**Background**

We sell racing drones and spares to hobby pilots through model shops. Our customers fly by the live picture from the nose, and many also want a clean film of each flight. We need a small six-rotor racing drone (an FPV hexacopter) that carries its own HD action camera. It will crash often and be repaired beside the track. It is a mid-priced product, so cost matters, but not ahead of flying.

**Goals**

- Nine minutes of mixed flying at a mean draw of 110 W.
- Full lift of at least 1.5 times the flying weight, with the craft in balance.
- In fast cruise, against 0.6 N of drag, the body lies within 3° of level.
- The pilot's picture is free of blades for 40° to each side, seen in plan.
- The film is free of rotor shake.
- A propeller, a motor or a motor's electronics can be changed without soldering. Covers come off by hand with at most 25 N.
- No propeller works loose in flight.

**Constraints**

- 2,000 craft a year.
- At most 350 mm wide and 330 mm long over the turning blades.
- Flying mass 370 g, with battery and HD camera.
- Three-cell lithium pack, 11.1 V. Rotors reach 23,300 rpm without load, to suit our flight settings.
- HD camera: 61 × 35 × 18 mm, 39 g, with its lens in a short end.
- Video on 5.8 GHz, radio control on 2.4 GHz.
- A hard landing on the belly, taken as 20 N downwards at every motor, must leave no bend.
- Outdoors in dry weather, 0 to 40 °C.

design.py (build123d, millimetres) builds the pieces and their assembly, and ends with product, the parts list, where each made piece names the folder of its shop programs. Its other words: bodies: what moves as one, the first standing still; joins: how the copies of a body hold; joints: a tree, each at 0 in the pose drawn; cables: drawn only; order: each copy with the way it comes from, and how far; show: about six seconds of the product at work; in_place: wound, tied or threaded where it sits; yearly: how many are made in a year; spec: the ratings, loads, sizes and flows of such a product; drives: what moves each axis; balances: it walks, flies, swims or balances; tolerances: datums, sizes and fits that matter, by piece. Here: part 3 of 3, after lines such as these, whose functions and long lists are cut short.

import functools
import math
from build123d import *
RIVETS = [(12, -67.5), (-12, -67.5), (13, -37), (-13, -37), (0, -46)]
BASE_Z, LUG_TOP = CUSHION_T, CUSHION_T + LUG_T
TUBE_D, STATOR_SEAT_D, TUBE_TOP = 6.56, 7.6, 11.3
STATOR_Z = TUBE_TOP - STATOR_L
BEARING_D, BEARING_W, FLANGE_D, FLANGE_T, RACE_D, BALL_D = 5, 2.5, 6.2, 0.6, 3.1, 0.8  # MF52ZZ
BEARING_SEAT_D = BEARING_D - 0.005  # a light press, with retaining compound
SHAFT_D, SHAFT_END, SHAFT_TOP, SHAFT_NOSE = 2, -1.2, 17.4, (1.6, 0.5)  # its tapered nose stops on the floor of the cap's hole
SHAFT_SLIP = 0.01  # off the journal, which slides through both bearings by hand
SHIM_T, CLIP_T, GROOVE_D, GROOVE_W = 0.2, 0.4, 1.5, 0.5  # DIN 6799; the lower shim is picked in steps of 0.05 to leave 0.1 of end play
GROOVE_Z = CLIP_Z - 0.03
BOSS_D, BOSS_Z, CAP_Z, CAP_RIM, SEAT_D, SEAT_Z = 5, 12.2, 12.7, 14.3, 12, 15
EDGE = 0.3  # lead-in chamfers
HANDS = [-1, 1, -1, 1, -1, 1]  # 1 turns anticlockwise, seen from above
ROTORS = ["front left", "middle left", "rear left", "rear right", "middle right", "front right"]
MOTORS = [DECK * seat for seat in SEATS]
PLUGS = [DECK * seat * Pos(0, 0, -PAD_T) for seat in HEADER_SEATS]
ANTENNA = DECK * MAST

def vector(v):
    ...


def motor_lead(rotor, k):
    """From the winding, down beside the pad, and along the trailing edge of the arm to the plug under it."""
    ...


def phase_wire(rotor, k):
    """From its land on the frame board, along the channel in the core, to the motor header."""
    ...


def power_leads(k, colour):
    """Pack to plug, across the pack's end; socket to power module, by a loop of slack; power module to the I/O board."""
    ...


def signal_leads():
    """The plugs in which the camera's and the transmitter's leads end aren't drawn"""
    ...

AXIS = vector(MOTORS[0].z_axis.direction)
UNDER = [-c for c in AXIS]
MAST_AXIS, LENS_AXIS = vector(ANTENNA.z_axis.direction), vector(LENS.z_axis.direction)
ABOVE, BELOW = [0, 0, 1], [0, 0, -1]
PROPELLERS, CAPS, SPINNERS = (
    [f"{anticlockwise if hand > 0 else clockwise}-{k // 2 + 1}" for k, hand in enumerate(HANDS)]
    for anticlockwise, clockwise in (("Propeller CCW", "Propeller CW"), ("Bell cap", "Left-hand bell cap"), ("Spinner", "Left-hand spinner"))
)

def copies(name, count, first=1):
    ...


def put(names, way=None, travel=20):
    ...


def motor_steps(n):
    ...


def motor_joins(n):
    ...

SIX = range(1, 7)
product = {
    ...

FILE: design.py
    "joins": [
        ["Top skin-1", "Frame core-1", "glue"], ["Bottom skin-1", "Frame core-1", "glue"], ["Frame board-1", "Top skin-1", "glue"],
        ["Canopy-1", "Frame core-1", "snap"], ["Belly shell-1", "Frame core-1", "snap"], ["IO board-1", "Frame core-1", "snap"], ["Board keeper-1", "Canopy-1", "glue"],
        ["Transmitter tie-1", "Film carriage-1", "tie"], ["Transmitter tie-1", "Video transmitter-1", "tie"],
        *(join for n in SIX for join in motor_joins(n)),
        # A push rivet's pin and body are drawn as one piece
        *([name, "Frame core-1", "snap"] for name in copies("Carriage rivet", len(RIVETS))),
        *([name, "Film carriage-1", "snap"] for name in copies("Camera rivet", 2)),
        *([name, other, "snap"] for name in copies("Damping ball", 4) for other in ("Frame core-1", "HD plate-1")),
        # The HD camera's pad is two halves that part by hook and loop, each glued on; drawn as one
        *([tape, other, "glue"] for tape, *others in (
            ("HD camera pad-1", "HD plate-1", "HD camera-1"), ("Transmitter tape-1", "Film carriage-1", "Video transmitter-1"), ("Battery pad-1", "Bottom skin-1"),
            ("Power module tape-1", "Film carriage-1", "Power module board-1"), ("Receiver tape-1", "IO board-1", "Receiver-1"),
        ) for other in others),
        ["Socket 12-1", "Frame board-1", "solder"], ["Socket 6-1", "Frame board-1", "solder"],
        *([name, "IO board-1", "solder"] for name in ("Header 12-1", "Header 6-1", "Keyed socket-1", "Socket 8-1", "Power inlet-1")),
        *([name, "Flight controller board-1", "solder"] for name in ("Keyed header-1", "Header 8-1")), ["Keyed header-1", "Keyed socket-1", "press"], ["Header 8-1", "Socket 8-1", "press"],
        ["Header 12-1", "Socket 12-1", "press"], ["Header 6-1", "Socket 6-1", "press"], ["Power plug-1", "Power inlet-1", "press"], ["Battery socket-1", "Battery plug-1", "press"],
        ["Battery band-1", "Battery-1", "tie"], ["Battery band-1", "Frame board-1", "tie"],
    ],
    "joints": [{"name": name, "type": "hinge", "on": "frame", "moves": f"{name} rotor", "at": vector(motor.position), "axis": AXIS} for name, motor in zip(ROTORS, MOTORS)],
    # 4.5 mN m an ampere: rated at the speed controller's 4 A, peak at its 4.5 A limit. The speed is that without load, 2100 rpm a volt at 11.1 V;
    # with its propeller a rotor hovers at about 11,000 rpm and 2 A, and lifts about 140 g at 15,700 rpm and 4 A.
    "drives": [{"joint": name, "by": [f"Motor stator-{n}", f"Rotor magnets-{n}"], "rated": 0.018, "peak": 0.02, "speed": 23300 * 6, "brake": False} for n, name in zip(SIX, ROTORS)],
    "balances": True,
    # Rails: VBAT, 11.1 V, 7 A in a hover, 24 A at full thrust and 27 A at most, from the pack through its XT30 plug and the power module's
    #   40 A fuse and shunt to the I/O board (18 AWG). The XT30 plugs bear 15 A for good and 30 A in bursts; only a short circuit opens the fuse.
    #   5 V 1 A from the power module for the pilot camera and the video transmitter; 5 V 0.5 A from the I/O board for the flight
    #   controller and the receiver; 3.3 V on each speed controller, the flight controller and the power module, from their own regulators.
    # Motors: speed controller 1 to 6, 4 A each, through the I/O board, the frame board, three wires in the arm, the motor header and the motor's leads.
    #   They have no brake and no encoder: each controller reads the voltage of the open phase. Its shunt and comparator end any pulse that
    #   reaches 4.5 A, in a throttle step or with a blocked propeller too. The pins must bear those 4.5 A, so the common 3 A contacts won't do.
    # Pack: it has no protection circuit, which would cut the motors in flight. The pilot's video shows its voltage, the flight controller
    #   watches it, and it is charged off the craft. Its balance lead is left out
    # Sensors: inertial sensor and barometer on the flight controller; current and voltage on the power module; the receiver by seven wires to the I/O board.
    # Stop: the radio disarms the motors, a lost signal cuts the throttle, and the pack's plug breaks the supply.
    "cables": [
        *(wire(rotor, k) for rotor in range(6) for wire in (motor_lead, phase_wire) for k in (-1, 0, 1)),
        *power_leads(0, "red"), *power_leads(1, "black"), *signal_leads(),
    ],
    "order": [
        # Each skin is bonded in the jig, whose pins pass through the middle pads. The phase wires are laid, soldered to the headers, potted and tested before the top skin goes on
        put("Frame core-1"), put("Bottom skin-1", BELOW, 25), put(copies("Motor header", 6), UNDER, 10), {"put": copies("Header potting", 6), "in_place": "poured"}, put("Top skin-1", ABOVE, 25),
        {"group": "frame board", "steps": [put("Frame board-1"), put(["Socket 12-1", "Socket 6-1"], ABOVE)]}, put("@frame board", ABOVE),  # the wires are soldered to it through the deck's openings
        put(copies("Motor pad", 48)[::2], AXIS, 10), *(step for n in SIX for step in motor_steps(n)),
        put(copies("Motor pad", 48)[1::2], UNDER, 10), put(copies("Motor screw", 24), UNDER, 15), put(copies("Motor nut", 24), AXIS, 15),
        *(put(f"Motor plug-{n}", vector(place.x_axis.direction), 10) for n, place in zip(SIX, PLUGS)),
        {"group": "carriage", "steps": [
            put("Film carriage-1"), put(["Pilot camera-1", "Lens barrel-1", "Lens glass-1"], LENS_AXIS), put(copies("Camera screw", 2), LENS_AXIS, 25), put(copies("Camera rivet", 2), LENS_AXIS, 10),
        ]},
        put("@carriage", ABOVE, 30), put(copies("Carriage rivet", len(RIVETS)), ABOVE, 25),
        {"group": "HD mount", "steps": [put("HD plate-1"), put(copies("Damping ball", 4), ABOVE, 10)]}, put("@HD mount", BELOW),
        put("Power module tape-1", ABOVE, 25), put("Power module board-1", ABOVE, 25),
        put("Transmitter tape-1", MAST_AXIS, 25), {"put": ["Video transmitter-1", "Transmitter socket-1"], "path": [vector(2 * ANTENNA.y_axis.direction), [0, 0, 25]]},
        {"put": ["Transmitter tie-1"], "in_place": "threaded"},
        put("Battery pad-1", BELOW), put(["Battery-1", "Battery plug-1"], BELOW, 25), {"put": ["Battery band-1"], "in_place": "threaded"},
        {"group": "I/O board", "steps": [
            put("IO board-1"), put(["Header 12-1", "Header 6-1"], BELOW), put([*copies("Polarised socket", 6), "Keyed socket-1", "Socket 8-1", "Power inlet-1"], ABOVE),
            put("Receiver tape-1", BELOW), put("Receiver-1", BELOW),
        ]},
        put("@I/O board", ABOVE, 40),
        *(step for n in SIX for step in ({"group": f"speed controller {n}", "steps": [put(f"Speed controller board-{n}"), put(f"Angled header-{n}", [0, -1, 0])]}, put(f"@speed controller {n}", ABOVE, 30))),
        {"group": "flight controller", "steps": [put("Flight controller board-1"), put(["Keyed header-1", "Header 8-1"], BELOW)]}, put("@flight controller", ABOVE),
        put("Power plug-1", ABOVE), put("HD camera pad-1", BELOW), put("HD camera-1", BELOW, 25),
        {"group": "canopy", "steps": [put("Canopy-1"), put("Board keeper-1", BELOW, 45)]}, put("@canopy", ABOVE, 50),
        put(["Antenna nut-1", "Antenna sleeve-1", "Antenna stem-1", "Antenna cap-1"], MAST_AXIS),
        *(step for n in SIX for step in ({"group": f"propeller {n}", "steps": [put(PROPELLERS[n - 1]), put(f"Adapter ring-{n}", UNDER)]}, put(f"@propeller {n}", AXIS))),
        put(SPINNERS, AXIS),
        put("Battery socket-1", [0, -1, 0], 8), put("Belly shell-1", BELOW, 40),  # the pack is plugged in with the antenna fitted; the motors stay disarmed until the radio arms them
    ],
    "show": [
        {"move": {name: hand * 180 for name, hand in zip(ROTORS, HANDS)}, "seconds": 1.5},
        {"move": {name: hand * 1620 for name, hand in zip(ROTORS, HANDS)}, "seconds": 2.5, "steady": True},
        {"move": {name: hand * 3240 + 360 for name, hand in zip(ROTORS, HANDS)}, "seconds": 2, "steady": True},
    ],
    # The bearings' seats, the shaft's press seat and the faces that set the rotor's end play are held closer than their processes usually are
    "tolerances": {
        "Motor base": {"features": [
            {"at": [0, 0, STATOR_Z], "d": BEARING_SEAT_D, "size": "JS5"}, *({"at": [BEARING_D / 2 + 1.5 * EDGE, 0, z], "place": 0.02} for z in (BASE_Z, TUBE_TOP)),
        ]},
        **{name: {"features": [
            {"at": [0, 0, CAP_RIM], "d": SHAFT_D, "size": "H5"}, {"at": [0, 0, SHAFT_TOP], "place": 0.03}, {"at": [BOSS_D / 2 - EDGE, 0, BOSS_Z], "place": 0.02},
        ]} for name in ("Bell cap", "Left-hand bell cap")},
        "Motor shaft": {"features": [
            {"at": [(SHAFT_D - SHAFT_SLIP) / 2, 0, STATOR_Z], "size": "h5"},  # journal, press seat and pilot alike, ground in one set-up
            {"at": [0, 0, SHAFT_TOP], "place": 0.02}, {"at": [(SHAFT_D + GROOVE_D) / 4, 0, GROOVE_Z], "place": 0.02},
        ]},
    },
    "spec": {
        "grams": 370, "volts": 11.1, "watts": 110, "run_hours": 0.15, "celsius": [0, 40], "rpm": 23300,
        "use": "vehicle, outdoor",  # in dry weather: nothing is sealed
        # A hard landing on the belly: about a hundred times the weight of each motor
        "loads": [{"on": name, "newtons": 20, "way": BELOW} for name in copies("Motor base", 3)],
    },
}
